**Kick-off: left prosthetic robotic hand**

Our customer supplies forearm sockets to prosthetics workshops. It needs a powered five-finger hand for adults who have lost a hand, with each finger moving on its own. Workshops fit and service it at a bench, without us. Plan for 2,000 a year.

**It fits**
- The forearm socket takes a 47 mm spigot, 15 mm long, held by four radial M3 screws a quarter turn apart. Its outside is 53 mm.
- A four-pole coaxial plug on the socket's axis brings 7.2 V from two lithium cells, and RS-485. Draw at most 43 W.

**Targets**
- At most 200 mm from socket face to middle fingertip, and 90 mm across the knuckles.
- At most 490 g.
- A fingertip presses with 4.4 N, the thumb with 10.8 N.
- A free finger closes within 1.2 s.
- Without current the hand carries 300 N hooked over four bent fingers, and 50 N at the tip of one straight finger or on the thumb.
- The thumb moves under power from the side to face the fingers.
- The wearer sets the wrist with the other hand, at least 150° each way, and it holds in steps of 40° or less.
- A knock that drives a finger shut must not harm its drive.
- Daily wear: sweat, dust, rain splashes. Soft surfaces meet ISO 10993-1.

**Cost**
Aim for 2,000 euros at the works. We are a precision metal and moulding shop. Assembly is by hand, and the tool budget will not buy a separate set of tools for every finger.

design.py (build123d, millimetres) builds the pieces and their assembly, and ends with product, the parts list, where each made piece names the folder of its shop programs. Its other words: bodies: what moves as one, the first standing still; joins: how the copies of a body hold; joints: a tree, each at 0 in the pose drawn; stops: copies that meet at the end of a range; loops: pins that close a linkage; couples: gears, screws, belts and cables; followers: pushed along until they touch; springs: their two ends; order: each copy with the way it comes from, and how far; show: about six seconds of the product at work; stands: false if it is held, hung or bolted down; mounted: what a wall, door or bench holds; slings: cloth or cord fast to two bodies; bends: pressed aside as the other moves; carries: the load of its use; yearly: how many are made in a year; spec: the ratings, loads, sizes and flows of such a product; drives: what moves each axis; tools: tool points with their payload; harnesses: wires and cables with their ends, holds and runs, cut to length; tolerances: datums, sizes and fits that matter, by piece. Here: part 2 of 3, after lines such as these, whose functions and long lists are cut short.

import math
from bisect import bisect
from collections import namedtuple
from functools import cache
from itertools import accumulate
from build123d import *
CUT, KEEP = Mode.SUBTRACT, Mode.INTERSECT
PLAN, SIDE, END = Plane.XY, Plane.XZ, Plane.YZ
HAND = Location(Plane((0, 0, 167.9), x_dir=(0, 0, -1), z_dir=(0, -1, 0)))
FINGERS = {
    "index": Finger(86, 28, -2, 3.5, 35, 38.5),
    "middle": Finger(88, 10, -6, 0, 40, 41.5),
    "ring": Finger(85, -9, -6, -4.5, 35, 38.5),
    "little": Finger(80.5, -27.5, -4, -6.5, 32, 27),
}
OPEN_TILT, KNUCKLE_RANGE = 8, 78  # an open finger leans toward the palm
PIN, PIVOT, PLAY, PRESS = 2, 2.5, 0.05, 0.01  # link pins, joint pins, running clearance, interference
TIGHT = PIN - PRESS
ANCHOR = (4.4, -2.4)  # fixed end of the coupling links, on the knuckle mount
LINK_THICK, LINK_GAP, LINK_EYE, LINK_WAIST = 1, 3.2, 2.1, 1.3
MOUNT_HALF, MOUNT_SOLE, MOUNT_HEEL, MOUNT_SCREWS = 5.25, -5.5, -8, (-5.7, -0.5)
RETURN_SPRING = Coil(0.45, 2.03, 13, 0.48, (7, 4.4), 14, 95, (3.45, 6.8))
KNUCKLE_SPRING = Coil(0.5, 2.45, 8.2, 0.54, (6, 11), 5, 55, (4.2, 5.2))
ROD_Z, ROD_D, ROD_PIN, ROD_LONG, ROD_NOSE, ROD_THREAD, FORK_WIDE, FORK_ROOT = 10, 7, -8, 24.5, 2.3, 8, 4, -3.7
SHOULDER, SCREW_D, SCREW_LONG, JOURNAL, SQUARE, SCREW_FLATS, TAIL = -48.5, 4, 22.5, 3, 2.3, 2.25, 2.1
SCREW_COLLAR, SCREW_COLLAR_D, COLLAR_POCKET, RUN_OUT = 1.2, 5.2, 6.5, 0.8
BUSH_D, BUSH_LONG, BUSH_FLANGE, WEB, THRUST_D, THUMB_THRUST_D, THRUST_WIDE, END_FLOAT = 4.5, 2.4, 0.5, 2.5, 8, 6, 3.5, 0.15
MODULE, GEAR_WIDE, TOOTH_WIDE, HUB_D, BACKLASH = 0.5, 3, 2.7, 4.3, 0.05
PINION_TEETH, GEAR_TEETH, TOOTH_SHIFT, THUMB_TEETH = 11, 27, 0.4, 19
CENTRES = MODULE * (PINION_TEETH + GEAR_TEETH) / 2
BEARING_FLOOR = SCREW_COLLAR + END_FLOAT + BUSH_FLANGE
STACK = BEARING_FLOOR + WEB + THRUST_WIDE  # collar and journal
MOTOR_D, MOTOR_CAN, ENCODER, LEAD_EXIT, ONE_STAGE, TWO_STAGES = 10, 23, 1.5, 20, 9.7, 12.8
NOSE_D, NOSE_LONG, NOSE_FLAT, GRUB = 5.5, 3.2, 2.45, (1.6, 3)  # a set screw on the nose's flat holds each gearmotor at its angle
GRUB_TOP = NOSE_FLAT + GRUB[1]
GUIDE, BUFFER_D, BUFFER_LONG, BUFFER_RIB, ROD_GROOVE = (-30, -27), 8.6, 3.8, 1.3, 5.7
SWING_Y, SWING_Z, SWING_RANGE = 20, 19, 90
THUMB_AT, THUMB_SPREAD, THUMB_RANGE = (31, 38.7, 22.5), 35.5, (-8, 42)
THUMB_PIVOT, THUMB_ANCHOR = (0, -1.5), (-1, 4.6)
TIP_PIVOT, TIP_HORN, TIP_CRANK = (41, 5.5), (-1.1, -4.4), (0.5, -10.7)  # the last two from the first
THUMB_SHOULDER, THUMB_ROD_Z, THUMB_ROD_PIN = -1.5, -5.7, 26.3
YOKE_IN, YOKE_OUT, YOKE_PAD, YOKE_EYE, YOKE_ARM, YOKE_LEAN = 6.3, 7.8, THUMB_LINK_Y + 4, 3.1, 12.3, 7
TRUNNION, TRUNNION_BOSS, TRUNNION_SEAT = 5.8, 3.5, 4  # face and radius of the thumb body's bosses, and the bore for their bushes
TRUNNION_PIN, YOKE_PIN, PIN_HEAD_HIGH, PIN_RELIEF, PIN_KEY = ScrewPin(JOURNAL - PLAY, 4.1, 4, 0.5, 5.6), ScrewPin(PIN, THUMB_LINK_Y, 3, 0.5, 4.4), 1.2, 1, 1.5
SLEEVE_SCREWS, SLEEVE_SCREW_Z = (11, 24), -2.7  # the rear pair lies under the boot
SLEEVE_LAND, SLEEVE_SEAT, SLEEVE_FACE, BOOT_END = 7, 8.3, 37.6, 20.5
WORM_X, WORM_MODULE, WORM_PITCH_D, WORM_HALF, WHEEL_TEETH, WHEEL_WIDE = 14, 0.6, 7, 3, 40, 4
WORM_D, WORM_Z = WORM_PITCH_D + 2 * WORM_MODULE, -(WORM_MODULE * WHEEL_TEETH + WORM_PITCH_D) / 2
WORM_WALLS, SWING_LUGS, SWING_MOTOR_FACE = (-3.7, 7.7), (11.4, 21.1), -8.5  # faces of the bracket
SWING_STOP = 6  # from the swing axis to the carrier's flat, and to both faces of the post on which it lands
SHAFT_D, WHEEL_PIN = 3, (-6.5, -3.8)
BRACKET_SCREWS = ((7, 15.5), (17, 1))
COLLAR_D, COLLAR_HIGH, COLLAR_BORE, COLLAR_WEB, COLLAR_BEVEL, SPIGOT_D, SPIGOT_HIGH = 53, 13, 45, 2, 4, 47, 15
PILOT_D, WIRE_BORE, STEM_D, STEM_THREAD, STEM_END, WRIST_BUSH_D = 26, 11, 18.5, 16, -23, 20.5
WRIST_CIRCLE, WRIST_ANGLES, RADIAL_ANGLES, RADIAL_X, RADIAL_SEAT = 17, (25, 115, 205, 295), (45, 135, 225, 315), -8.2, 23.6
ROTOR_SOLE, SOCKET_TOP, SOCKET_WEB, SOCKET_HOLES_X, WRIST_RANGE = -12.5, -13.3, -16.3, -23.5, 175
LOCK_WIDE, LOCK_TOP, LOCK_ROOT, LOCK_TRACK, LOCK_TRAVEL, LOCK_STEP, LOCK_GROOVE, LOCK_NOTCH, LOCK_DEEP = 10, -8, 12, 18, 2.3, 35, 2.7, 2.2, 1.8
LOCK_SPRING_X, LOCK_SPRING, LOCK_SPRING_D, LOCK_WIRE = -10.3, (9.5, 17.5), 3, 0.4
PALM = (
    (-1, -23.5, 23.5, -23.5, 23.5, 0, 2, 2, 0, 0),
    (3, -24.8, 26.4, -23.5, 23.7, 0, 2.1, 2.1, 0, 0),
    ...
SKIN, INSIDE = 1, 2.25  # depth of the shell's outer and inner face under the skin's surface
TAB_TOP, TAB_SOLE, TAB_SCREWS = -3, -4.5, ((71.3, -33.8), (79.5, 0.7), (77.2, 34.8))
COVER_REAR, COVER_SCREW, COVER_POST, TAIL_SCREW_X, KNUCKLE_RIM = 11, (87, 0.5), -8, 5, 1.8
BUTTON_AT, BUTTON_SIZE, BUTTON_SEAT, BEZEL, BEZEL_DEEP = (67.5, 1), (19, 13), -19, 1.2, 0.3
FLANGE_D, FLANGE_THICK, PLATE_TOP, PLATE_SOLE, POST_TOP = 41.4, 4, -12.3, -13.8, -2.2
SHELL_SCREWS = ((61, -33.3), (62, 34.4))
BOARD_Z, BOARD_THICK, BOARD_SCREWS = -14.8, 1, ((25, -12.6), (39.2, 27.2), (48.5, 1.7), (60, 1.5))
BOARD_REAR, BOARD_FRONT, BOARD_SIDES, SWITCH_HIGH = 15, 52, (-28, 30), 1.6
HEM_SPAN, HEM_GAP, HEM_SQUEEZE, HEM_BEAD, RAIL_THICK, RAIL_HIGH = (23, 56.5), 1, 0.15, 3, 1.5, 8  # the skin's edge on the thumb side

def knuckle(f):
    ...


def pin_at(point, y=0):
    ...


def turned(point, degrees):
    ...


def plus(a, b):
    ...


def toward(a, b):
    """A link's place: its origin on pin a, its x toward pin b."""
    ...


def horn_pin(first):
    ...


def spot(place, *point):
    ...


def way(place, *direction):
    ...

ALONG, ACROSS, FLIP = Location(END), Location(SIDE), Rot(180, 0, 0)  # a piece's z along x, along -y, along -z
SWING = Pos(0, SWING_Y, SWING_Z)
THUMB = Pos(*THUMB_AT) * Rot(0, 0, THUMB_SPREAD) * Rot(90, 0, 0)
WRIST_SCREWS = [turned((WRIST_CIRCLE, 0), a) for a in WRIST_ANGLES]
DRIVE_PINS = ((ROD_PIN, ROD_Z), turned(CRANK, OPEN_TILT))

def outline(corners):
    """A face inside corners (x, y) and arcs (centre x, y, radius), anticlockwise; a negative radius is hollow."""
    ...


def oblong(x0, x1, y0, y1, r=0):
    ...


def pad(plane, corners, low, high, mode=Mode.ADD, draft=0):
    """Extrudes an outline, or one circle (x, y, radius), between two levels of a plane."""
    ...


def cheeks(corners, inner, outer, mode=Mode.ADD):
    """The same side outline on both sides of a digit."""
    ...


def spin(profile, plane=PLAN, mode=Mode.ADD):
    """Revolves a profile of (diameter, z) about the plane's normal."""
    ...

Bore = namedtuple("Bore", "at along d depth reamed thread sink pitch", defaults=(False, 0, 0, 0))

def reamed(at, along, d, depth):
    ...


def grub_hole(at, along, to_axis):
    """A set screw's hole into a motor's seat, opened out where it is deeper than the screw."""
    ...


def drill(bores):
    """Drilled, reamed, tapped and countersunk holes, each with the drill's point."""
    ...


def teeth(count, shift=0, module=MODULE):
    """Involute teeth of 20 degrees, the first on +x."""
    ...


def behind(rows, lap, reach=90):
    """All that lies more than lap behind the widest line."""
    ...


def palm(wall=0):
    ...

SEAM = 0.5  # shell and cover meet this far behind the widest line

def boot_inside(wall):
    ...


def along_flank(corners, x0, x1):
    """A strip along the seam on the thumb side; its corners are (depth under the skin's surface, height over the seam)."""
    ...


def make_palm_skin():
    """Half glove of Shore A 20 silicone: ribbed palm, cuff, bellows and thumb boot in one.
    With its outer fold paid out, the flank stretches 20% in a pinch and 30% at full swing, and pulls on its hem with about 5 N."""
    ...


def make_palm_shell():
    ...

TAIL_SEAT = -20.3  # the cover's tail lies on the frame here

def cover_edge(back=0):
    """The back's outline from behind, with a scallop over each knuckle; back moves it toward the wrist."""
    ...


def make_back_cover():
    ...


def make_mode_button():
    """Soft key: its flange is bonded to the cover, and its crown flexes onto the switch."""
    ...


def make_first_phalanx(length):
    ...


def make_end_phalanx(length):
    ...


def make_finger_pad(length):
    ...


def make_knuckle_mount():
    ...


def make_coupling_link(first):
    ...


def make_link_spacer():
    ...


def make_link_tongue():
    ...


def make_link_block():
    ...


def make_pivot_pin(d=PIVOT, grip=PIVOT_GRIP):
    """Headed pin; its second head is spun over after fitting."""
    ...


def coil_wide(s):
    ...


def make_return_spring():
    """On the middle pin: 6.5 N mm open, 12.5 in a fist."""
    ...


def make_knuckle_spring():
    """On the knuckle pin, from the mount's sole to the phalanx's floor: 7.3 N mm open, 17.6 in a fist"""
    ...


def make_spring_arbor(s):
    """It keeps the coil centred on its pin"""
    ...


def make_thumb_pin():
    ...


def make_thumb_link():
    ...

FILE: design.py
THUMB_REAR, THUMB_FRONT, CRADLE_D = THUMB_SHOULDER - STACK + END_FLOAT + BUSH_FLANGE, SLEEVE_SCREWS[1] + 2.5, MOTOR_D + 0.4
HOOD_REAR, GEAR_POCKET, WING, THUMB_MOTOR_Z = -13, 12, SLEEVE_LAND - PLAY, THUMB_ROD_Z + CENTRES


@cache
def thumb_body_casting(stock=0):
    """Guide tube, motor lug, trunnion bosses, four wings for the sleeve, a hood that keeps the boot off the gears, and two lugs that stop the spread thumb on the yoke"""
    motor, top = THUMB_MOTOR_Z, THUMB_MOTOR_Z + GRUB_TOP
    with BuildPart() as casting:
        add(boot_inside(SKIN + 0.02))
        pad(END, oblong(-TRUNNION, TRUNNION, -20, -8.6), HOOD_REAR, 1, KEEP)
        pad(SIDE, [(*THUMB_PIVOT, TRUNNION_BOSS)], -TRUNNION, TRUNNION)
        pad(SIDE, [plus(THUMB_PIVOT, turned(p, YOKE_LEAN - THUMB_RANGE[0])) for p in oblong(-9, -5.5, -YOKE_EYE - 3.2, -YOKE_EYE)], -YOKE_OUT, YOKE_OUT)
        for x in SLEEVE_SCREWS:
            pad(SIDE, oblong(x - 2.5, x + 2.5, SLEEVE_SCREW_Z - 2, SLEEVE_SCREW_Z + 2, 0.8), -WING - stock, WING + stock)
        pad(END, [(0, THUMB_ROD_Z, 4.5)], THUMB_REAR - stock, THUMB_FRONT)
        pad(END, [(0, motor, CRADLE_D / 2 - stock)], THUMB_SHOULDER, 40, CUT)
        pad(END, [(0, THUMB_ROD_Z, 4), (1, top - 3.6, 3.6), (-1, top - 3.6, 3.6)], THUMB_SHOULDER - NOSE_LONG, THUMB_SHOULDER)
    return casting.part


THUMB_BODY_BORES = [*grub_hole((THUMB_SHOULDER - NOSE_LONG / 2, 0, THUMB_MOTOR_Z + GRUB_TOP), (0, 0, -1), GRUB_TOP),
                    *(Bore((THUMB_PIVOT[0], s * TRUNNION, THUMB_PIVOT[1]), (0, -s, 0), TRUNNION_SEAT, 2.6, reamed=True) for s in (1, -1)),
                    *(Bore((x, s * WING, SLEEVE_SCREW_Z), (0, -s, 0), 1.6, 3.8, thread=3.2) for x in SLEEVE_SCREWS for s in (1, -1))]


def make_thumb_body():
    with BuildPart() as thumb:
        add(thumb_body_casting())
        pad(END, [(0, THUMB_ROD_Z, GEAR_POCKET / 2)], HOOD_REAR, THUMB_REAR, CUT)
        pad(END, [(0, THUMB_ROD_Z, BUSH_D / 2)], THUMB_REAR, 0, CUT)
        pad(END, [(0, THUMB_ROD_Z, ROD_D / 2)], THUMB_SHOULDER - SCREW_COLLAR - THRUST_WIDE, THUMB_FRONT, CUT)
        pad(END, [(0, THUMB_MOTOR_Z, NOSE_D / 2)], THUMB_SHOULDER - NOSE_LONG, THUMB_SHOULDER, CUT)
        drill(THUMB_BODY_BORES)
    return thumb.part


def flanged(bore, outside, long, flange, thick):
    """A bush's profile, from the face that it seats on."""
    return [(bore, long), (outside - 0.4, long), (outside, long - 0.3), (outside, 0), (flange, 0), (flange, -thick), (bore, -thick)]


def make_bush(profile):
    with BuildPart() as bush:
        spin(profile)
    return bush.part


TRUNNION_BUSH = flanged(JOURNAL, TRUNNION_SEAT + PRESS, 1.75, 5.5, 0.35)  # the yoke traps its flange; 46 MPa under 50 N on the thumb's pad
PIN_SOCKET = Bore((0, 0, -PIN_HEAD_HIGH), (0, 0, 1), PIN_KEY, PIN_HEAD_HIGH)


def screw_pin(p):
    """From the tip to the head, which seats at z = 0."""
    tip, shoulder, neck = YOKE_PAD - p.end, YOKE_PAD - YOKE_IN, p.thread - 0.7
    return [(0, tip), (p.d - 0.4, tip), (p.d, tip - 0.2), (p.d, shoulder), (p.thread, shoulder - 0.4), (p.thread, PIN_RELIEF), (neck, PIN_RELIEF), (neck, 0),
            (p.head, 0), (p.head, -PIN_HEAD_HIGH), (0, -PIN_HEAD_HIGH)]


def make_screw_pin(p):
    """Hardened and ground. It is screwed home in the steel yoke with a 1.5 mm key, and comes out for service"""
    with BuildPart() as pin:
        spin(screw_pin(p))
        drill([PIN_SOCKET])
        with BuildSketch(PLAN.offset(-PIN_HEAD_HIGH)):
            RegularPolygon(PIN_KEY / 2 + 0.01, 6, major_radius=False)
        extrude(amount=PIN_HEAD_HIGH - 0.2, mode=CUT)
    return pin.part


WHEEL_FACE = WORM_X + WHEEL_WIDE / 2
HUB_FRONT = SWING_LUGS[1] - BUSH_FLANGE - 0.1
WHEEL_PIN_AT = plus((SWING_Y, SWING_Z), WHEEL_PIN)
STOP_Y, STOP_Z = SWING_Y + SWING_STOP, SWING_Z - SWING_STOP
YOKE_PINS = [spot(THUMB, x, YOKE_PAD, z) for x, z in (THUMB_ANCHOR, THUMB_PIVOT)]
YOKE_ROOT, YOKE_HEEL = 24.6, spot(THUMB * pin_at(plus(THUMB_PIVOT, turned((-YOKE_ARM, 0), YOKE_LEAN))), 0, 0, 0)
YOKE_GUSSET = 4  # foot of the gusset that carries the yoke's upper arm on the hub


@cache
def carrier_blank():
    """A hub on the swing shaft, whose flat sole meets the bracket's post at both ends of the swing, and a yoke round the thumb's gears"""
    level, eyes = THUMB_AT[2], [(x, y, r) for (x, y, _), r in zip(YOKE_PINS, (2.4, YOKE_EYE))]
    with BuildPart() as carrier:
        pad(PLAN, [(WHEEL_FACE, YOKE_ROOT), (HUB_FRONT, YOKE_ROOT), *eyes, (*YOKE_HEEL[:2], YOKE_EYE)], level - YOKE_OUT, level + YOKE_OUT)
        pad(PLAN, eyes, level - YOKE_PAD, level + YOKE_PAD)  # seats of the pins' heads
        pad(PLAN, [(12, 28.6), (HUB_FRONT, 26), (HUB_FRONT, 20), (40, 20), (40, 50), (12, 50)], level - YOKE_IN, level + YOKE_IN, CUT)
        pad(END, [(*WHEEL_PIN_AT, WHEEL_PIN_AT[1] - STOP_Z), (STOP_Y + 2.5, STOP_Z), (STOP_Y + 2.5, level - YOKE_IN), (YOKE_ROOT, level - YOKE_IN),
                  (YOKE_ROOT, level + YOKE_OUT), (YOKE_ROOT - YOKE_GUSSET, level), (SWING_Y, SWING_Z, 3.2)], WHEEL_FACE, HUB_FRONT)
    return carrier.part


CARRIER_BORES = [*(Bore((x, y, THUMB_AT[2] + s * YOKE_PAD), (0, 0, -s), p.thread, 4.8, thread=4, pitch=p.pitch)
                   for (x, y, _), p in zip(YOKE_PINS, (YOKE_PIN, TRUNNION_PIN)) for s in (1, -1)),
                 reamed((WHEEL_FACE, SWING_Y, SWING_Z), (1, 0, 0), SHAFT_D - 2 * PRESS, 5.2), reamed((WHEEL_FACE, *WHEEL_PIN_AT), (1, 0, 0), TIGHT, 5.2)]


def make_thumb_carrier():
    with BuildPart() as carrier:
        add(carrier_blank())
        drill(CARRIER_BORES)
    return carrier.part


WORM_LEVEL, WORM_ROOM = SWING_Z + WORM_Z, WORM_D / 2 + 0.3
MOTOR_WALL = (SWING_Y + SWING_MOTOR_FACE, SWING_Y + WORM_WALLS[0])
BEARING_WALL = (SWING_Y + WORM_WALLS[1], SWING_Y + WORM_WALLS[1] + 3.3)
BRACKET_REAR, BRACKET_FRONT, LUG_RADIUS = 7.5, SWING_LUGS[1] + BUSH_LONG, 3.5
TIE_BAR, TIE_LEVEL, TIE_HOLE = (9.8, 11.3), 10.3, 3  # the thumb's lead is tied to this bar


@cache
def bracket_blank():
    """A box round the worm, with two lugs for the swing shaft, the post that stops the swing, and a foot on the frame's flange"""
    low, high, rear, front = WORM_LEVEL - WORM_ROOM, WORM_LEVEL + WORM_ROOM, WORM_X - WORM_ROOM, WORM_X + WORM_ROOM
    (near, inner), (far, outer), eye = MOTOR_WALL, BEARING_WALL, (SWING_Y, SWING_Z, LUG_RADIUS)
    with BuildPart() as bracket:
        pad(END, [(*BRACKET_SCREWS[0], 2.5), (*BRACKET_SCREWS[1], 2.5), (16, 10.5, 3)], FLANGE_THICK, 8)
        pad(END, [(near + 0.2, low), (SWING_Y + 3.7, low), eye], BRACKET_REAR, rear)
        pad(END, [eye], rear, SWING_LUGS[0])
        pad(END, [(TIE_BAR[0], low), (STOP_Y, low), eye, (TIE_BAR[0], TIE_LEVEL + 2)], SWING_LUGS[1], BRACKET_FRONT)
        pad(END, [(near, low), (inner, low), (inner, high - 1.2), (near, high + 0.3)], 8, SWING_LUGS[1] + 1)
        pad(PLAN, oblong(WORM_X - 2, WORM_X + 2, near, inner), WORM_LEVEL - GRUB_TOP, low)
        pad(PLAN, [(8, SWING_Y), (rear, SWING_Y), (rear, far), (front, far), (front, STOP_Y), (SWING_LUGS[1], STOP_Y), (SWING_LUGS[1], 23), (BRACKET_FRONT, 23),
                   (BRACKET_FRONT, STOP_Y), (HUB_FRONT - 0.8, outer), (rear + 0.8, outer), (8, far)], low, high)
        pad(PLAN, [(front, STOP_Y), (SWING_LUGS[1], STOP_Y), (SWING_LUGS[1], 23), (BRACKET_FRONT, 23), (BRACKET_FRONT, STOP_Y), (HUB_FRONT, STOP_Y + 2.5), (front, STOP_Y + 2.5)], high, STOP_Z)
    return bracket.part


BRACKET_WINDOW = (19.5, 5.5)  # for greasing the worm
BRACKET_BORES = [reamed((BRACKET_FRONT, SWING_Y, SWING_Z), (-1, 0, 0), BUSH_D, BRACKET_FRONT - BRACKET_REAR + 0.6),
                 Bore((WORM_X, BEARING_WALL[1], WORM_LEVEL), (0, -1, 0), 6, 6.5, thread=5.2),
                 reamed((WORM_X, MOTOR_WALL[0], WORM_LEVEL), (0, 1, 0), NOSE_D, MOTOR_WALL[1] - MOTOR_WALL[0] + 1),  # one bore for the gearhead and the worm's bush
                 *grub_hole((WORM_X, MOTOR_WALL[0] + NOSE_LONG / 2, WORM_LEVEL - GRUB_TOP), (0, 0, 1), GRUB_TOP),
                 Bore((BRACKET_FRONT, *BRACKET_WINDOW), (-1, 0, 0), 6, BUSH_LONG + 0.5),
                 Bore((BRACKET_FRONT, TIE_BAR[1] + TIE_HOLE / 2, TIE_LEVEL), (-1, 0, 0), TIE_HOLE, BUSH_LONG + 0.5),
                 Bore((FLANGE_THICK, *WRIST_SCREWS[0]), (1, 0, 0), 3, 0.8),  # clears a flange screw's tip
                 *(Bore((FLANGE_THICK, y, z), (1, 0, 0), 2.5, 6, thread=5) for y, z in BRACKET_SCREWS)]


def make_thumb_bracket():
    with BuildPart() as bracket:
        add(bracket_blank())
        drill(BRACKET_BORES)
    return bracket.part


BUSH = flanged(SHAFT_D + 0.06, BUSH_D + 0.03, BUSH_LONG, 6, BUSH_FLANGE)  # of the swing shaft and the lead screws
WORM_LEAD = math.pi * WORM_MODULE
WORM_ANGLE = math.degrees(math.atan(WORM_MODULE / WORM_PITCH_D))
WORM_ROOT, WORM_TIP, WORM_SOCKET, WORM_SQUARE, WORM_NECK, WORM_HUB = WORM_PITCH_D - 2.5 * WORM_MODULE, 0.45, 3.2, SQUARE + 0.15, 5.4, 4.2
WORM_FACE, WORM_ENDS = WORM_HALF + 0.2, (-5.2, 5.5)  # its thrust faces, and the ends of its two journals
WORM = [(0, WORM_ENDS[1]), (JOURNAL - 0.5, WORM_ENDS[1]), (JOURNAL, WORM_ENDS[1] - 0.25), (JOURNAL, WORM_FACE), (WORM_NECK, WORM_FACE), (WORM_NECK, WORM_HALF),
        (WORM_D, WORM_HALF - 0.5), (WORM_D, -WORM_HALF), (WORM_NECK, -WORM_HALF), (WORM_NECK, -WORM_FACE), (WORM_HUB - PLAY, -WORM_FACE),
        (WORM_HUB - PLAY, WORM_ENDS[0] + 0.25), (WORM_HUB - 0.4, WORM_ENDS[0]), (0, WORM_ENDS[0])]
WORM_BUSH = flanged(WORM_HUB, NOSE_D + 2 * PRESS, WORM_WALLS[0] - WORM_ENDS[0], 6.2, -WORM_WALLS[0] - WORM_FACE)
PLUG_D, PLUG_HEAD, PLUG_BORE, PLUG_SOCKET = 6, (7.2, 0.7), JOURNAL + PLAY, 2.5
PLUG_LONG = BEARING_WALL[1] - SWING_Y - WORM_FACE - END_FLOAT
PLUG = [(PLUG_BORE, PLUG_LONG), (PLUG_D - 1, PLUG_LONG), (PLUG_D, PLUG_LONG - 0.5), (PLUG_D, 1), (PLUG_D - 1.1, 1), (PLUG_D - 1.1, 0),
        (PLUG_HEAD[0], 0), (PLUG_HEAD[0], -PLUG_HEAD[1]), (PLUG_BORE, -PLUG_HEAD[1])]
SECTOR = [(0, 0, 3), turned((14, 0), 166), (-14, -14), turned((14, 0), 284)]


def square(low, high, across=SQUARE, mode=Mode.ADD):
    pad(PLAN, oblong(-across / 2, across / 2, -across / 2, across / 2, 0.35), low, high, mode)


def make_worm():
    """Single start, self-locking. A journal and a thrust face at each end pass the tooth force into the bracket; its socket is loose on the gearhead's square, and takes torque only"""
    start, root, deep = -3 * WORM_LEAD, WORM_ROOT / 2, 2.5 * WORM_MODULE
    flank = deep * math.tan(math.radians(20))
    with BuildPart() as groove:
        with BuildLine():
            Helix(WORM_LEAD, WORM_LEAD, root)
        with BuildSketch(SIDE):
            add(outline([(root, -WORM_TIP / 2), (root + deep, -WORM_TIP / 2 - flank), (root + deep, WORM_TIP / 2 + flank), (root, WORM_TIP / 2)]))
        sweep(is_frenet=True)
    with BuildPart() as worm:
        spin(WORM, Plane(Rot(0, 0, 45)))
        for k in range(6):
            add(Pos(0, 0, start + k * WORM_LEAD) * groove.part, mode=CUT)
        drill([Bore((0, 0, WORM_ENDS[0]), (0, 0, 1), WORM_SQUARE + 0.05, WORM_SOCKET + 1)])
        square(WORM_ENDS[0], WORM_ENDS[0] + WORM_SOCKET, WORM_SQUARE, CUT)
    return worm.part


def make_worm_bearing():
    """An M6 x 0.75 plug, screwed home on its head with a 3 mm key: it carries the worm's journal and takes its thrust"""
    with BuildPart() as plug:
        spin(PLUG)
        with BuildSketch(PLAN.offset(-PLUG_HEAD[1])):
            RegularPolygon(PLUG_BORE / 2 + 0.01, 6, major_radius=False)
        extrude(amount=PLUG_SOCKET, mode=CUT)
    return plug.part


WHEEL_BORES = [Bore((*WHEEL_PIN, WHEEL_WIDE), (0, 0, -1), TIGHT, WHEEL_WIDE + 0.6, reamed=True)]


def make_worm_wheel():
    """A quadrant with helical teeth"""
    twist = math.degrees(WHEEL_WIDE * math.tan(math.radians(WORM_ANGLE)) / (WORM_MODULE * WHEEL_TEETH / 2))
    with BuildPart() as wheel:
        add(Solid.extrude_linear_with_rotation(teeth(WHEEL_TEETH, module=WORM_MODULE), (0, 0, 0), (0, 0, WHEEL_WIDE), twist))
        pad(PLAN, SECTOR, -1, WHEEL_WIDE + 1, KEEP)
        pad(PLAN, [(0, 0, (SHAFT_D - 2 * PRESS) / 2)], 0, WHEEL_WIDE, CUT)
        drill(WHEEL_BORES)
    return wheel.part


# ---------------------------------------------------------------- linear drives

GROOVE_FRONT = GUIDE[0] - ROD_PIN
ROD = [(0, ROD_NOSE), (ROD_D - 1.6, ROD_NOSE), (ROD_D - PLAY, ROD_NOSE - 1.6), (ROD_D - PLAY, 0.4 - ROD_LONG), (ROD_D - 0.9, -ROD_LONG), (0, -ROD_LONG)]
ROD_BORE = Bore((0, 0, ROD_NOSE), (0, 0, -1), SCREW_D + 0.2, ROD_NOSE + ROD_LONG - ROD_THREAD)
ROD_RELIEF = Bore((0, 0, -ROD_LONG), (0, 0, 1), ROD_BORE.d, RUN_OUT)  # keeps the rod's thread off the screw's run-out
ROD_FLAT = 3.1


def make_push_rod():
    """The lead screw's nut, with a fork whose nose tapers to let the drive link fold."""
    with BuildPart() as rod:
        spin(ROD)
        pad(PLAN, [(0, 0, SCREW_D / 2)], -ROD_LONG, 0, CUT)  # M4
        drill([ROD_BORE, ROD_RELIEF])
        spin(oblong(ROD_GROOVE, BUFFER_D, GROOVE_FRONT - BUFFER_RIB, GROOVE_FRONT), mode=CUT)  # for the buffer
        pad(SIDE, oblong(-5, 5, FORK_ROOT, 5), -FORK_WIDE / 2, FORK_WIDE / 2, CUT)
        cheeks(oblong(-5, 5, -ROD_NOSE, 5), ROD_FLAT, 5, CUT)
        pad(SIDE, [(0, 0, (PIN + PLAY) / 2)], -5, 5, CUT)
    return rod.part


BUFFER_MOUTH = [(0, 0), turned((6, 0), -50), (8, 0), turned((6, 0), 50)]


def make_rod_buffer():
    """A clip of 64 Shore D on the rod's tail. It lands on the guide with the finger open and on the bulkhead in a fist, 1.3 mm before rod and collar could meet"""
    with BuildPart() as buffer:
        spin([(ROD_GROOVE, 0), (BUFFER_D, 0), (BUFFER_D, -BUFFER_RIB), (BUFFER_D - 0.1, -BUFFER_LONG), (ROD_D, -BUFFER_LONG), (ROD_D - PLAY, -BUFFER_RIB), (ROD_GROOVE, -BUFFER_RIB)])
        pad(PLAN, BUFFER_MOUTH, -BUFFER_LONG, 0, CUT)
    return buffer.part


GEAR_END = -STACK - GEAR_WIDE
TAIL_END, SCREW_JOURNAL = GEAR_END + 0.3, JOURNAL - 0.01
SCREW = [(0, GEAR_END - TAIL), (1.5, GEAR_END - TAIL), (2, GEAR_END - TAIL + 0.25), (2, TAIL_END), (1.75, TAIL_END), (1.75, TAIL_END + 0.5),
         (SCREW_JOURNAL, TAIL_END + 0.5), (SCREW_JOURNAL, -SCREW_COLLAR), (SCREW_COLLAR_D, -SCREW_COLLAR), (SCREW_COLLAR_D, 0), (3.55, 0), (3.55, RUN_OUT), (SCREW_D, RUN_OUT),
         (SCREW_D, SCREW_LONG - 0.4), (SCREW_D - 0.8, SCREW_LONG), (0, SCREW_LONG)]


def make_lead_screw():
    """Cold formed to class 70: rolled M4 thread, collar, journal, square, and an M2 tail that yields at 930 N.
    A finger's grip pulls it onto the thrust ball bearing; 50 N on the finger's back push the collar onto the bronze bush's flange with 530 N, or 38 MPa.
    The nut clamps the gear on the journal's end, so the bearings keep their end float"""
    with BuildPart() as flats:
        pad(PLAN, [(0, 0, 3)], GEAR_END, -STACK)
        pad(PLAN, oblong(-SCREW_FLATS / 2, SCREW_FLATS / 2, -SCREW_FLATS / 2, SCREW_FLATS / 2), GEAR_END, 0, CUT)
    with BuildPart() as screw:
        spin(SCREW)
        add(flats.part, mode=CUT)
    return screw.part


def make_gear(count=GEAR_TEETH, shift=-TOOTH_SHIFT):
    with BuildPart() as gear:
        with BuildSketch():
            add(teeth(count, shift))
        extrude(amount=TOOTH_WIDE)
        pad(PLAN, [(0, 0, HUB_D / 2)], TOOTH_WIDE, GEAR_WIDE)
        with BuildSketch():
            RectangleRounded(SQUARE + PLAY, SQUARE + PLAY, 0.2)
        extrude(amount=GEAR_WIDE, mode=CUT)
    return gear.part


def make_pinion():
    return make_gear(PINION_TEETH, TOOTH_SHIFT)


def make_thumb_gear():
    return make_gear(THUMB_TEETH, 0)


def make_gearmotor(head, lead_boss=False):
    """Encoder, coreless motor and planetary head; the head's nose has a flat, which is timed to the lead."""
    rear, d, nose = -head - MOTOR_CAN, MOTOR_D, NOSE_D - 0.02
    with BuildPart() as motor:
        spin([(0, rear - ENCODER), (d - 0.6, rear - ENCODER), (d, rear - ENCODER + 0.3), (d, rear), (d - 0.2, rear), (d - 0.2, -head), (d, -head), (d, 0),
              (nose, 0), (nose, NOSE_LONG - 0.1), (JOURNAL + 0.04, NOSE_LONG - 0.1), (JOURNAL + 0.04, -4), (0, -4)])
        pad(PLAN, oblong(NOSE_FLAT, d, -d, d), 0, NOSE_LONG, CUT)
        if lead_boss:
            pad(Plane(Rot(0, 0, -50)), oblong(4, 6.7, -1.1, 1.1), -head - LEAD_EXIT - 3, -head - LEAD_EXIT)
    return motor.part


def make_motor_shaft(long, threaded=False):
    with BuildPart() as shaft:
        pad(PLAN, [(0, 0, JOURNAL / 2)], -3.95, long - GEAR_WIDE)
        square(long - GEAR_WIDE, -TAIL_END if threaded else long)
        if threaded:
            pad(PLAN, [(0, 0, 1)], -TAIL_END, long + TAIL)
    return shaft.part


# ---------------------------------------------------------------- frame and board

def between(a, b, x):
    """The middle between two drives."""
    return sum(f.y + (x - f.x) * math.tan(math.radians(f.fan)) for f in (a, b)) / 2


BULKHEAD_REAR, THRUST_LEDGE, THRUST_SPAN = SHOULDER - BEARING_FLOOR - WEB, ROD_Z - THRUST_D / 2 - 0.5, THRUST_D / 2 + 0.2
SEAT_HALF, SEAT_FRONT, SEAT_THICK, KEEL_IN, KEEL_OUT, BAR = 5, 2.6, 2.6, 3.3, 6.4, (-14.5, -9)  # the seat's thickness keeps the screws' tips off the knuckle spring
BAYS = ((-8.7, 7, -11.8, -3), (-8.7, 8.7, -11, -7), (-8.7, 8.7, -11, -4.5), (-7, 8.7, -9.8, -5))  # sides, depth of the keels, and where these begin to rise
ROOT_RIB, SPAR, SPAR_NOSE, OUTER_SPAR = 3.2, 1.8, TAB_SOLE - 0.4, (5.5, 7.9)
RIB_FOOT = -(PILOT_D + ROOT_RIB) / 2  # Y at which the little finger's root rib stands on the flange, beside the pilot bore
GUARD, GUARD_REAR, GUARD_TOP, RAIL_TIES, TIE_LEVELS = (7.4, 8.7), -62, 12, (-62, -48.5, -33), (-1.5, 1)  # beside the index drive, in its frame


def web(a, b, corners, thick):
    """An upright rib on the line through a and b; its corners are (X, Z)."""
    slope = (b[1] - a[1]) / (b[0] - a[0])
    pad(Plane((0, a[1] - a[0] * slope, 0), (1, slope, 0), (slope, -1, 0)), corners, -thick / 2, thick / 2)


RIM_WEBS = ((84, 96, 15.8, 21.2, PLATE_TOP + 0.2), (80, 92, -21.8, -15, PLATE_TOP + 0.2), (89.7, 92, -1.6, 2.6, TAB_SOLE - 1))  # between the fingers: X, Y and top


@cache
def rim_band(margin=0):
    with BuildPart() as band:
        pad(PLAN, cover_edge(-margin), -30, 5)
        pad(PLAN, cover_edge(KNUCKLE_RIM + margin), -30, 5, CUT)
    return band.part


@cache
def knuckle_rim():
    """The scalloped metal edge ahead of the back cover, on three webs."""
    with BuildPart() as webs:
        for *plan, top in RIM_WEBS:
            pad(PLAN, oblong(*plan), -20, top)
        pad(PLAN, cover_edge(0.3), -30, 5, KEEP)
        pad(PLAN, cover_edge(KNUCKLE_RIM + 0.1), -30, PLATE_SOLE + 0.4, CUT)
        add(palm(1.7), mode=KEEP)
    with BuildPart() as rim:
        add(rim_band())
        add(palm(), mode=KEEP)
        add(palm(INSIDE), mode=CUT)
        add(behind(PALM, SEAM + 0.2), mode=KEEP)
        add(webs.part)
    return rim.part

def flank_rail():
    """The wall behind the skin on the thumb side, on three ties, and a guard that keeps the bellows off the index gears"""
    index = knuckle(FINGERS["index"])
    with BuildPart() as rail:
        for x in RAIL_TIES:
            pad(Plane(index), oblong(x, x + 2.5, GUARD[0], 16), *TIE_LEVELS)
        add(palm(SKIN + RAIL_THICK / 2), mode=KEEP)
        add(along_flank([(SKIN, HEM_GAP), (SKIN + RAIL_THICK, HEM_GAP), (SKIN + RAIL_THICK - 0.18, RAIL_HIGH), (SKIN, RAIL_HIGH)], *HEM_SPAN))
        pad(Plane(index * ACROSS), [(GUARD_REAR, TIE_LEVELS[0]), (SHOULDER, TIE_LEVELS[0]), (SHOULDER, 8), (SHOULDER - 7, GUARD_TOP - 2, 2), (GUARD_REAR + 2, GUARD_TOP - 2, 2)], -GUARD[1], -GUARD[0])
        pad(Plane(index), oblong(BULKHEAD_REAR - 0.5, SHOULDER, OUTER_SPAR[0], GUARD[0]), PLATE_SOLE - index.position.Z, 8)
    return rail.part


@cache
def frame_casting(stock=0):
    """Wrist flange, plate and five spars, and between them for each finger a bulkhead, a rod guide and a knuckle seat"""
    index, middle, ring, little = fingers = list(FINGERS.values())
    with BuildPart() as frame:
        pad(PLAN, [(FLANGE_THICK, RIB_FOOT - ROOT_RIB / 2), (28, -28), (71, -33), (71, -18), (75, -18), (75, 34), (32, 31.5), (FLANGE_THICK, 17)], PLATE_SOLE, PLATE_TOP)
        pad(PLAN, oblong(7.8, 21, -8.5, 13, 2), PLATE_SOLE, PLATE_TOP, CUT)  # the wrist's and the thumb's leads
        for f in fingers:
            pad(Plane(knuckle(f)), oblong(-46.5, -33.5, -4.6, 4.6, 2), PLATE_SOLE - f.z, 0, CUT)
            pad(Plane(knuckle(f)), oblong(-25.5, BAR[0] - 0.5, -4.6, 4.6, 2), PLATE_SOLE - f.z, 0, CUT)  # the motor's lead
        pad(END, [(0, 0, FLANGE_D / 2)], -stock, FLANGE_THICK)
        pad(END, oblong(-9, 9, -30, TAIL_SEAT), -1, FLANGE_THICK, CUT)
        pad(PLAN, [(TAIL_SCREW_X, 0, 2.6)], TAIL_SEAT, PLATE_TOP)
        for a, b, top, deep, end in ((index, middle, 4.4, 56, 82), (middle, ring, 2, 72, 81), (ring, little, 2.4, 56, 77.5)):
            line, peak = [(x, between(a, b, x)) for x in (0, 80)], min(a.x, b.x) + SHOULDER
            web(*line, [(26, PLATE_SOLE), (deep, PLATE_SOLE), (deep + 3, -16.8), (end, -16.8), (end, SPAR_NOSE), (end - 8, SPAR_NOSE),
                        (end - 10, -2), (peak + 8, top), (peak - 2, top), (26, POST_TOP - 3)], SPAR)
            if a is not middle:
                root = [(FLANGE_THICK, RIB_FOOT), (peak - 2, between(a, b, peak - 2))] if a is ring else line
                web(*root, [(3, PLATE_SOLE), (peak - 2, PLATE_SOLE), (peak - 2, POST_TOP), (8, POST_TOP), (3, POST_TOP + 5 * (a is ring))], ROOT_RIB)
        for f, side in ((index, 1), (little, -1)):
            floor = PLATE_SOLE - f.z
            pad(Plane(knuckle(f) * ACROSS), [(SHOULDER - 2, floor), (-5, floor), (-5, MOUNT_SOLE - 0.5), (-9, SPAR_NOSE - f.z), (-16, SPAR_NOSE - f.z), (-19, POST_TOP - f.z), (GUIDE[1], POST_TOP - f.z),
                                             (SHOULDER + 2, 6.4), (SHOULDER - 2, 6.4)], *sorted(-side * y for y in OUTER_SPAR))
        for f, (*sides, keel, rise) in zip(fingers, BAYS):
            across, flat, floor = Plane(knuckle(f) * ALONG), Plane(knuckle(f)), PLATE_SOLE - f.z
            left, right = (0.94 * y for y in sides)
            pad(across, [(left, floor + 1), (right, floor + 1), (right, 8), (0, ROD_Z, 5.2), (left, 8)], BULKHEAD_REAR - 0.5, SHOULDER)
            pad(across, [(left, floor + 1), (right, floor + 1), (right, 3), (0, ROD_Z, 4.7), (left, 3)], *GUIDE)
            pad(flat, oblong(-12, SEAT_FRONT, -SEAT_HALF, SEAT_HALF, 1), MOUNT_SOLE - SEAT_THICK, MOUNT_SOLE - 0.3)
            pad(flat, oblong(MOUNT_HEEL, SEAT_FRONT, -SEAT_HALF, SEAT_HALF, 1.5), MOUNT_SOLE - 1, MOUNT_SOLE + stock)
            pad(flat, oblong(*BAR, *sides), keel, MOUNT_SOLE - 0.3)
            with BuildPart(mode=Mode.PRIVATE) as keels:  # they carry the seat, and widen into the spars
                cheeks([(-10, keel), (rise, keel), (2, -8.3), (2, MOUNT_SOLE - 0.3), (-10, MOUNT_SOLE - 0.3)], KEEL_IN, 9)
                pad(PLAN, [(-11, sides[0]), (-6, sides[0]), (-3, -KEEL_OUT), (2, -KEEL_OUT), (2, KEEL_OUT), (-3, KEEL_OUT), (-6, sides[1]), (-11, sides[1])], -15, 0, KEEP)
            add(knuckle(f) * keels.part)
            pad(flat, oblong(-11, MOUNT_HEEL + stock, -2.4, 2.4), MOUNT_SOLE - 1, MOUNT_SOLE + 0.8)  # the mount's heel bears here
        for x, y in SHELL_SCREWS:
            pad(PLAN, [(x, y, 2.6)], PLATE_SOLE, POST_TOP)
        for x, y in TAB_SCREWS:
            pad(PLAN, [(x, y, 1.6)], PLATE_TOP, TAB_SOLE)
        for x, y in BOARD_SCREWS:
            pad(PLAN, [(x, y, 2)], BOARD_Z, -9)
        x, y = COVER_SCREW  # a bridge over the cover's post
        pad(PLAN, oblong(x - 6.5, x + 3.5, y - 2.2, y + 2.2), COVER_POST, TAB_SOLE - 1)
        pad(PLAN, oblong(x - 6.5, x - 2.7, y - 2.2, y + 2.2), PLATE_SOLE, COVER_POST)
        add([knuckle_rim(), flank_rail()])
    return frame.part


SEAT_SCREWS = [spot(knuckle(f), x, 0, MOUNT_SOLE - SEAT_THICK) for f in FINGERS.values() for x in MOUNT_SCREWS]
FLANGE_BORES = [*(Bore((0, y, z), (1, 0, 0), 2.5, 6, thread=5) for y, z in WRIST_SCREWS),
                *(Bore((0, y, z), (1, 0, 0), 2.8, 4.5, sink=5.6) for y, z in BRACKET_SCREWS)]
SOLE_BORES = [*(Bore(at, (0, 0, 1), 2.3, 3, sink=4.5) for at in SEAT_SCREWS),
              *(Bore((x, y, PLATE_SOLE), (0, 0, 1), 2.3, POST_TOP - PLATE_SOLE + 0.7, sink=4.5) for x, y in SHELL_SCREWS),
              *(Bore((x, y, BOARD_Z), (0, 0, 1), 1.6, 4.5, thread=3.7) for x, y in BOARD_SCREWS),
              Bore((TAIL_SCREW_X, 0, TAIL_SEAT), (0, 0, 1), 2, 5.8, thread=4.8),
              *(hole for f in FINGERS.values()
                for hole in grub_hole(spot(knuckle(f), SHOULDER - NOSE_LONG / 2, 0, PLATE_SOLE - f.z), (0, 0, 1), f.z + ROD_Z - CENTRES - PLATE_SOLE))]
NUT_NOTCH = (-20.8, 6.5, 5)  # a driver's way to the little finger's gear nut
POST_BORES = [*(Bore((x, y, TAB_SOLE), (0, 0, -1), 1.6, 4.2, thread=3.3) for x, y in TAB_SCREWS), Bore((*COVER_SCREW, TAB_SOLE - 1), (0, 0, -1), 2.4, 3)]


def make_palm_frame():
    with BuildPart() as frame:
        add(frame_casting())
        pad(END, [(0, 0, PILOT_D / 2)], 0, FLANGE_THICK, CUT)
        pad(END, [NUT_NOTCH], 0, FLANGE_THICK, CUT)
        for f in FINGERS.values():
            across = Plane(knuckle(f) * ALONG)
            pad(across, [(0, ROD_Z, COLLAR_POCKET / 2)], SHOULDER - BEARING_FLOOR, SHOULDER, CUT)
            drill([reamed(spot(knuckle(f), GUIDE[1], 0, ROD_Z), way(knuckle(f), -1, 0, 0), ROD_D, 4)])  # rod guide
            pad(Plane(knuckle(f)), [(BULKHEAD_REAR - 3, y, 3) for y in (-THRUST_SPAN, THRUST_SPAN)], THRUST_LEDGE, 20, CUT)
            pad(across, [(0, ROD_Z, BUSH_D / 2)], BULKHEAD_REAR, SHOULDER, CUT)  # seat of the screw's bush
            pad(across, [(0, ROD_Z - CENTRES, MOTOR_D / 2 + 0.1)], *GUIDE, CUT)
            pad(across, [(0, ROD_Z - CENTRES, NOSE_D / 2)], BULKHEAD_REAR - 1, SHOULDER, CUT)
        drill(FLANGE_BORES + SOLE_BORES + POST_BORES)
    return frame.part


BOARD_EDGE = [(BOARD_REAR, -18), (22, -24), (30, BOARD_SIDES[0]), (BOARD_FRONT, BOARD_SIDES[0]), (BOARD_FRONT + 1, -3, -1), (71, -2), (71, 5), (BOARD_FRONT + 1, 6, -1),
              (BOARD_FRONT, BOARD_SIDES[1]), (38, BOARD_SIDES[1]), (24, 28), (BOARD_REAR, 21)]


def make_main_board():
    """Its parts face the back cover, so its y is the hand's -Y."""
    with BuildPart() as board:
        pad(PLAN, [(x, -y, *r) for x, y, *r in reversed(BOARD_EDGE)], 0, BOARD_THICK)
        with Locations(*((x, -y, BOARD_THICK) for x, y in BOARD_SCREWS)):
            Hole(1)
    return board.part


# ---------------------------------------------------------------- wrist; z along the forearm, x toward the thumb

def radial(angle, radius, z):
    return (*turned((radius, 0), angle), z), (*turned((-1, 0), angle), 0)


COLLAR_OUTSIDE = [(PILOT_D - 0.7, 1.5), (PILOT_D - PLAY, 1.2), (PILOT_D - PLAY, 0), (SPIGOT_D, 0), (COLLAR_D, -COLLAR_BEVEL), (COLLAR_D, 0.4 - COLLAR_HIGH), (COLLAR_D - 0.8, -COLLAR_HIGH)]
COLLAR_INSIDE = [(COLLAR_BORE + 0.8, -COLLAR_HIGH), (COLLAR_BORE, 0.4 - COLLAR_HIGH), (COLLAR_BORE, -COLLAR_WEB), (PILOT_D - 3, -COLLAR_WEB), (PILOT_D - 3, 1.5)]
COLLAR_BORES = [Bore((x, y, -COLLAR_WEB), (0, 0, 1), 2.8, 3, sink=5.6) for x, y in WRIST_SCREWS]
RADIAL_HEAD, RADIAL_HOLE = 6, 3.4


def make_wrist_collar():
    with BuildPart() as collar:
        spin(COLLAR_OUTSIDE + COLLAR_INSIDE)
        drill(COLLAR_BORES)
        for angle in RADIAL_ANGLES:
            at, along = radial(angle, RADIAL_SEAT, RADIAL_X)
            spin([(0, -4), (RADIAL_HEAD, -4), (RADIAL_HEAD, 0), (RADIAL_HOLE, 0), (RADIAL_HOLE, 3), (0, 3)], Plane(at, z_dir=along), CUT)
        pad(PLAN, oblong(20, 30, -LOCK_WIDE / 2, LOCK_WIDE / 2), -COLLAR_HIGH, LOCK_TOP, CUT)
    return collar.part


# The socket's web runs between the bush's flange and the friction washer, which take the hand's bending moment on an arm of 29 mm.
# The ring nut is tight on the stem's shoulder and leaves them WRIST_PLAY; a wave spring in its recess takes that up
RIM_BORE, ROTOR_FLOOR, ROTOR_HUB, WRIST_FLANGE, WRIST_PLAY = 39, ROTOR_SOLE + 1.5, 26, 32.6, 0.08
FRICTION, WAVE = (STEM_D + 0.3, 35, 1), (19, 25, 0.5)
STEM_SHOULDER = SOCKET_WEB - FRICTION[2] - WAVE[2]
RELIEF = (STEM_SHOULDER - 1.5, STEM_SHOULDER)
ROTOR_OUTSIDE = [(STEM_THREAD - 1.4, STEM_END), (STEM_THREAD, STEM_END + 0.7), (STEM_THREAD, STEM_SHOULDER), (STEM_D, STEM_SHOULDER), (STEM_D, ROTOR_SOLE),
                 (COLLAR_BORE - 0.06, ROTOR_SOLE), (COLLAR_BORE - 0.06, -COLLAR_WEB - 0.6), (COLLAR_BORE - 1.3, -COLLAR_WEB)]
ROTOR_BORES = [*(Bore(*radial(a, COLLAR_BORE / 2, RADIAL_X), 3, 5.3, thread=4.3) for a in RADIAL_ANGLES),
               Bore(*radial(0, LOCK_ROOT, LOCK_SPRING_X), 3.2, LOCK_ROOT - LOCK_SPRING[0])]


def make_wrist_rotor():
    """The stem has M16 x 1 outside for the ring nut, and is tapped M11 x 0.75 right through for the wrist connector."""
    with BuildPart() as rotor:
        spin([(WIRE_BORE, STEM_END + 0.3), (WIRE_BORE + 0.6, STEM_END), *ROTOR_OUTSIDE, (RIM_BORE, -COLLAR_WEB), (RIM_BORE, ROTOR_FLOOR), (ROTOR_HUB, ROTOR_FLOOR),
              (ROTOR_HUB, LOCK_TOP), (WIRE_BORE, LOCK_TOP)])
        spin(oblong(ROTOR_OUTSIDE[0][0], STEM_THREAD + 1, *RELIEF), mode=CUT)
        pad(PLAN, oblong(LOCK_ROOT, 30, -LOCK_WIDE / 2, LOCK_WIDE / 2, 2), ROTOR_SOLE, LOCK_TOP, CUT)
        drill(ROTOR_BORES)
    return rotor.part


SOCKET_END, SOCKET_BORE = -COLLAR_HIGH - SPIGOT_HIGH, 41
SOCKET_OUTSIDE = [(SPIGOT_D - 1, SOCKET_END), (SPIGOT_D, SOCKET_END + 0.5), (SPIGOT_D, SOCKET_TOP)]
SOCKET_INSIDE = [(SOCKET_BORE + 0.6, SOCKET_END), (SOCKET_BORE, SOCKET_END + 0.3), (SOCKET_BORE, SOCKET_WEB), (WRIST_BUSH_D, SOCKET_WEB), (WRIST_BUSH_D, SOCKET_TOP)]
SOCKET_BORES = [Bore(*radial(a + 55, SPIGOT_D / 2, SOCKET_HOLES_X), 3, 5.3, thread=4.3) for a in RADIAL_ANGLES]
LOCK_ANGLES, GROOVE_END = range(-WRIST_RANGE, WRIST_RANGE + 1, LOCK_STEP), WRIST_RANGE - 0.7


def make_socket_ring():
    """The lock pin runs in the groove, whose ends are the wrist's stops, and drops into a notch every 35 degrees."""
    with BuildPart() as ring:
        spin(SOCKET_OUTSIDE + SOCKET_INSIDE[::-1])
        with BuildSketch(PLAN.offset(SOCKET_TOP)):
            SlotArc(Edge.make_three_point_arc(*(turned((LOCK_TRACK, 0), a) for a in (-GROOVE_END, 0, GROOVE_END))), LOCK_GROOVE)
            with Locations(*(Rot(0, 0, a) * Pos(LOCK_TRACK + LOCK_TRAVEL / 2 - 0.05) for a in LOCK_ANGLES)):
                SlotCenterToCenter(LOCK_TRAVEL - 0.1, LOCK_NOTCH)
        extrude(amount=-LOCK_DEEP, mode=CUT)
        drill(SOCKET_BORES)
    return ring.part


WRIST_BUSH = [(STEM_D + 0.1, SOCKET_WEB + 0.2), (WRIST_BUSH_D - 0.5, SOCKET_WEB + 0.2), (WRIST_BUSH_D + 0.06, SOCKET_WEB + 0.6), (WRIST_BUSH_D + 0.06, SOCKET_TOP),
              (WRIST_FLANGE, SOCKET_TOP), (WRIST_FLANGE, ROTOR_SOLE), (STEM_D + 0.1, ROTOR_SOLE)]
NUT_RIM, NUT_END = WAVE[2] - WRIST_PLAY, -4.6  # from the stem's shoulder
RING_NUT = [(STEM_THREAD, NUT_END), (20, NUT_END), (21, -2.4), (FRICTION[1], -1.2), (FRICTION[1], NUT_RIM), (WAVE[1] + 1, NUT_RIM), (WAVE[1] + 1, 0), (STEM_THREAD, 0)]
NUT_BORES = [Bore((s * 15.2, 0, NUT_RIM), (0, 0, -1), 2, 3) for s in (1, -1)]


def make_wrist_bush():
    with BuildPart() as bush:
        spin(WRIST_BUSH)
    return bush.part


def make_ring(bore, outside, high):
    with BuildPart() as ring:
        spin(oblong(bore, outside, 0, high))
    return ring.part


def make_friction_washer():
    return make_ring(*FRICTION)


def make_ring_nut():
    with BuildPart() as nut:  # M16 x 1, with holes for a pin spanner
        spin(RING_NUT)
        drill(NUT_BORES)
    return nut.part


def make_lock_spring():
    return make_ring(LOCK_SPRING_D - 2 * LOCK_WIRE, LOCK_SPRING_D, LOCK_SPRING[1] - LOCK_SPRING[0])


LOCK_SOLE, LOCK_HEEL = SOCKET_TOP + 0.1, LOCK_ROOT + LOCK_TRAVEL
LOCK_BORES = [reamed((LOCK_TRACK + LOCK_TRAVEL, 0, LOCK_SOLE), (0, 0, 1), TIGHT, 5.7), Bore((LOCK_HEEL, 0, LOCK_SPRING_X), (1, 0, 0), 3.2, LOCK_SPRING[1] - LOCK_HEEL)]


@cache
def lock_blank():
    half = LOCK_WIDE / 2 - 0.15
    with BuildPart() as button:
        pad(PLAN, [(LOCK_HEEL + 2, 2 - half, 2), (30, -half), (30, half), (LOCK_HEEL + 2, half - 2, 2)], LOCK_SOLE, LOCK_TOP - 0.15)
        pad(PLAN, [(1, 0, COLLAR_D / 2)], -20, 0, KEEP)
        pad(PLAN, [(LOCK_TRAVEL, 0, WRIST_FLANGE / 2 + 0.2)], LOCK_SOLE, ROTOR_SOLE + 0.1, CUT)  # its heel passes over the bush's flange
    return button.part


def make_lock_button():
    with BuildPart() as button:
        add(lock_blank())
        drill(LOCK_BORES)
    return button.part


COAX_THREAD, COAX_LONG, COAX_FLATS, COAX_FLANGE = 7, 12, 13, 2


def make_wrist_connector():
    """Four-pole coaxial socket; the forearm's plug turns in it. Its M11 x 0.75 body is screwed into the rotor until the hexagon flange is tight on the stem's end."""
    with BuildPart() as socket:
        with BuildSketch():
            RegularPolygon(COAX_FLATS / 2, 6, major_radius=False)
        extrude(amount=-COAX_FLANGE)
        spin([(0, 0), (WIRE_BORE, 0), (WIRE_BORE, COAX_THREAD), (10, COAX_THREAD), (10, COAX_LONG), (0, COAX_LONG)])
        spin([(0, -COAX_FLANGE), (7, -COAX_FLANGE), (7, 3), (5, 3), (5, 6), (3, 6), (3, 9), (0, 9)], mode=CUT)
    return socket.part


# ---------------------------------------------------------------- standard parts

def make_dowel(d, long):
    with BuildPart() as dowel:  # ISO 8734, m6
        spin([(0, 0), (0.8 * d, 0), (d, d / 10), (d, long - d / 10), (0.8 * d, long), (0, long)])
    return dowel.part


def make_screw(kind, d, long):
    head = {"sunk": [(d, -0.62 * d), (2.24 * d, 0)], "flush": [(d, -0.7), (d + 1.4, 0)], "cap": [(d, 0), (5.5, 0), (5.5, d - 0.3), (5, d)],
            "pan": [(d, 0), (2 * d, 0), (2 * d, 0.36 * d), (1.22 * d, 0.8 * d)], "tapping": [(d, 0), (4.2, 0), (4.2, 1.06), (2.8, 1.83)]}[kind]
    top, point = head[-1][1], [(0.4, -long), (d, 1.76 - long)] if kind == "tapping" else [(0.77 * d, -long), (d, 0.12 * d - long)]
    with BuildPart() as screw:
        spin([(0, -long), *point, *head, (0, top)])
        with BuildSketch(PLAN.offset(top)):
            if kind in ("sunk", "cap"):
                RegularPolygon(d * (0.32 if kind == "sunk" else 0.42), 6, major_radius=False)
            else:
                Rectangle(d, d / 4)
                Rectangle(d / 4, d)
        extrude(amount=-0.45 * d, mode=CUT)
    return screw.part


def make_set_screw(d, long):
    with BuildPart() as screw:  # ISO 4026
        spin([(0, -long), (0.75 * d, -long), (d, d / 8 - long), (d, 0), (0, 0)])
        with BuildSketch():
            RegularPolygon(0.22 * d, 6, major_radius=False)
        extrude(amount=-0.7 * d, mode=CUT)
    return screw.part


def make_nut():
    with BuildPart() as nut:
        with BuildSketch():
            RegularPolygon(2, 6, major_radius=False)
            Circle(1, mode=CUT)
        extrude(amount=1.6)
    return nut.part


# ---------------------------------------------------------------- assembly

KNUCKLES = [HAND * knuckle(f) for f in FINGERS.values()]
FIRSTS = [k * Rot(0, -OPEN_TILT, 0) for k in KNUCKLES]
ENDS = [p * Pos(f.first, 0, 0) for p, f in zip(FIRSTS, FINGERS.values())]
DRIVE_LINKS = [k * toward(*DRIVE_PINS) for k in KNUCKLES]
COUPLINGS = [[k * toward(ANCHOR, horn_pin(f.first)) * ACROSS * Pos(0, 0, z) for z in (LINK_GAP / 2, -LINK_GAP / 2 - LINK_THICK)] for k, f in zip(KNUCKLES, FINGERS.values())]
THUMB_BASE = HAND * THUMB
THUMB_TIP = THUMB_BASE * pin_at(TIP_PIVOT)
# Each linear drive: origin at the screw's shoulder, z along the screw, x toward its motor
DRIVES = [*(k * Location(Plane((SHOULDER, 0, ROD_Z), (0, 0, -1), (1, 0, 0))) for k in KNUCKLES),
          THUMB_BASE * Location(Plane((THUMB_SHOULDER, 0, THUMB_ROD_Z), (0, 0, 1), (1, 0, 0)))]
RODS = [d * Pos(0, 0, z) for d, z in zip(DRIVES, [ROD_PIN - SHOULDER] * 4 + [THUMB_ROD_PIN - THUMB_SHOULDER])]
# A finger's rod pulls and the thumb's pushes, so the thumb's thrust bearing lies in front; on the web's other side a flanged bush takes the reverse load
BUSHES = [DRIVES[4] * Pos(0, 0, THUMB_REAR - THUMB_SHOULDER), *(d * Pos(0, 0, -BEARING_FLOOR) * FLIP for d in DRIVES[:4])]
THRUSTS, THUMB_THRUST = [d * Pos(0, 0, THRUST_WIDE - STACK) * FLIP for d in DRIVES[:4]], DRIVES[4] * Pos(0, 0, -SCREW_COLLAR - THRUST_WIDE)
WORM_AXIS = HAND * SWING * Location(Plane((WORM_X, 0, WORM_Z), (0, 0, 1), (0, 1, 0)))
SWING_MOTOR = WORM_AXIS * Pos(0, 0, SWING_MOTOR_FACE) * Rot(0, 0, 180)
WORM_PHASE = Rot(0, 0, -360 * WHEEL_WIDE / 2 * math.tan(math.radians(WORM_ANGLE)) / WORM_LEAD)
SWING_AXIS = HAND * SWING * ALONG
WRIST = HAND * ALONG
MOTORS = [d * Pos(CENTRES, 0, 0) for d in DRIVES]
BOARD = HAND * Pos(0, 0, BOARD_Z) * FLIP


def crosswise(place, long=0):
    """A pin centred across a digit."""
    return place * ACROSS * Pos(0, 0, -long / 2)


def both_sides(point, y):
    """On each flank of the thumb, z inward."""
    return [THUMB_BASE * pin_at(point) * Rot(a, 0, 0) * Pos(0, 0, y) * FLIP for a in (-90, 90)]


if __name__ == "__main__":
    index, middle, ring, little = FINGERS.values()
    first, end, finger_pad, link = make_first_phalanx(index.first), make_end_phalanx(index.end), make_finger_pad(index.end), make_coupling_link(index.first)
    long_link, short_link, thumb_link = make_coupling_link(middle.first), make_coupling_link(little.first), make_thumb_link()
    mount, tongue, block, spacer, spring = make_knuckle_mount(), make_link_tongue(), make_link_block(), make_link_spacer(), make_return_spring()
    rod, screw, gear, pinion, nut, bush = make_push_rod(), make_lead_screw(), make_gear(), make_pinion(), make_nut(), make_bush(BUSH)
    motor, shaft, pivot, thumb_pin = make_gearmotor(ONE_STAGE), make_motor_shaft(-GEAR_END), make_pivot_pin(), make_thumb_pin()
    knuckle_spring, knuckle_arbor, arbor, buffer = make_knuckle_spring(), make_spring_arbor(KNUCKLE_SPRING), make_spring_arbor(RETURN_SPRING), make_rod_buffer()
    trunnion, yoke_pin, trunnion_bush = make_screw_pin(TRUNNION_PIN), make_screw_pin(YOKE_PIN), make_bush(TRUNNION_BUSH)
    (race, runner), (thumb_race, thumb_runner) = ((make_ring(JOURNAL + 0.2, d, THRUST_WIDE - 1), make_ring(JOURNAL, d - 0.2, 1)) for d in (THRUST_D, THUMB_THRUST_D))
    dowel = {long: make_dowel(PIN, long) for long in (5, 6, 8, 10)}
    sunk_5, sunk_16, sunk_6, sunk_8 = make_screw("sunk", 2, 5), make_screw("sunk", 2, 16), make_screw("sunk", 2.5, 6), make_screw("sunk", 2.5, 8)
    thumb_gear, grub = make_thumb_gear(), make_set_screw(*GRUB)
    flush, pan_4, cap = make_screw("flush", 1.6, 4), make_screw("pan", 1.6, 4), make_screw("cap", 3, 5)
    assembly = Compound(children=[
        WRIST * make_socket_ring(),  # Socket ring-1
        WRIST * make_wrist_bush(),  # Wrist bush-1
        WRIST * make_wrist_rotor(),  # Wrist rotor-1
        WRIST * Pos(0, 0, SOCKET_WEB - FRICTION[2]) * make_friction_washer(),  # Friction washer-1
        WRIST * Pos(0, 0, STEM_SHOULDER) * make_ring(*WAVE),  # Wave spring-1
        WRIST * Pos(0, 0, STEM_SHOULDER) * make_ring_nut(),  # Ring nut-1
        WRIST * Pos(0, 0, STEM_END) * make_wrist_connector(),  # Wrist connector-1
        WRIST * make_lock_button(),  # Lock button-1
        WRIST * Pos(LOCK_SPRING[0], 0, LOCK_SPRING_X) * ALONG * make_lock_spring(),  # Lock spring-1
        WRIST * Pos(LOCK_TRACK + LOCK_TRAVEL, 0, SOCKET_TOP - LOCK_DEEP + 0.3) * dowel[6],  # Lock pin-1
        WRIST * make_wrist_collar(),  # Wrist collar-1
        *[WRIST * Rot(0, 0, a) * Pos(RADIAL_SEAT, 0, RADIAL_X) * ALONG * cap for a in RADIAL_ANGLES],  # Collar screw
        *[WRIST * Pos(x, y, -COLLAR_WEB) * FLIP * sunk_6 for x, y in WRIST_SCREWS],  # Flange screw
        HAND * make_palm_frame(),  # Palm frame-1
        HAND * make_palm_shell(),  # Palm shell-1
        HAND * make_palm_skin(),  # Palm skin-1
        HAND * make_back_cover(),  # Back cover-1
        HAND * Pos(*BUTTON_AT, BUTTON_SEAT) * make_mode_button(),  # Mode button-1
        BOARD * make_main_board(),  # Main board-1
        *[BOARD * Pos(x, -y, BOARD_THICK) * pan_4 for x, y in BOARD_SCREWS],  # Board screw
        *[HAND * Pos(x, y, TAB_TOP) * pan_4 for x, y in TAB_SCREWS],  # Tab screw
        *[HAND * Pos(x, y, PLATE_SOLE) * FLIP * sunk_16 for x, y in SHELL_SCREWS],  # Shell screw
        HAND * Pos(TAIL_SCREW_X, 0, TAIL_SEAT - 2) * FLIP * sunk_5,  # Tail screw-1
        HAND * Pos(*COVER_SCREW, TAB_SOLE - 1) * make_screw("tapping", 2.2, 9.5),  # Cover screw-1
        *[k * mount for k in KNUCKLES],  # Knuckle mount
        *[HAND * Pos(at) * FLIP * sunk_5 for at in SEAT_SCREWS],  # Mount screw
        *[p * first for p in FIRSTS[::2]],  # Finger first phalanx
        FIRSTS[1] * make_first_phalanx(middle.first),  # Middle finger first phalanx-1
        FIRSTS[3] * make_first_phalanx(little.first),  # Little finger first phalanx-1
        *[p * end for p in ENDS[::2]],  # Finger end phalanx
        ENDS[1] * make_end_phalanx(middle.end),  # Middle finger end phalanx-1
        ENDS[3] * make_end_phalanx(little.end),  # Little finger end phalanx-1
        *[p * finger_pad for p in ENDS[::2]],  # Finger pad
        ENDS[1] * make_finger_pad(middle.end),  # Middle finger pad-1
        ENDS[3] * make_finger_pad(little.end),  # Little finger pad-1
        *[p * link for p in COUPLINGS[0] + COUPLINGS[2]],  # Finger coupling link
        *[p * long_link for p in COUPLINGS[1]],  # Middle finger coupling link
        *[p * short_link for p in COUPLINGS[3]],  # Little finger coupling link
        *[crosswise(k * pin_at(ANCHOR), LINK_GAP - 0.1) * spacer for k in KNUCKLES],  # Link spacer
        *[crosswise(p, coil_wide(RETURN_SPRING)) * spring for p in ENDS],  # Return spring
        *[crosswise(p, RETURN_SPRING.arbor[1]) * arbor for p in ENDS],  # Return spring arbor
        *[crosswise(k, coil_wide(KNUCKLE_SPRING)) * knuckle_spring for k in KNUCKLES],  # Knuckle spring
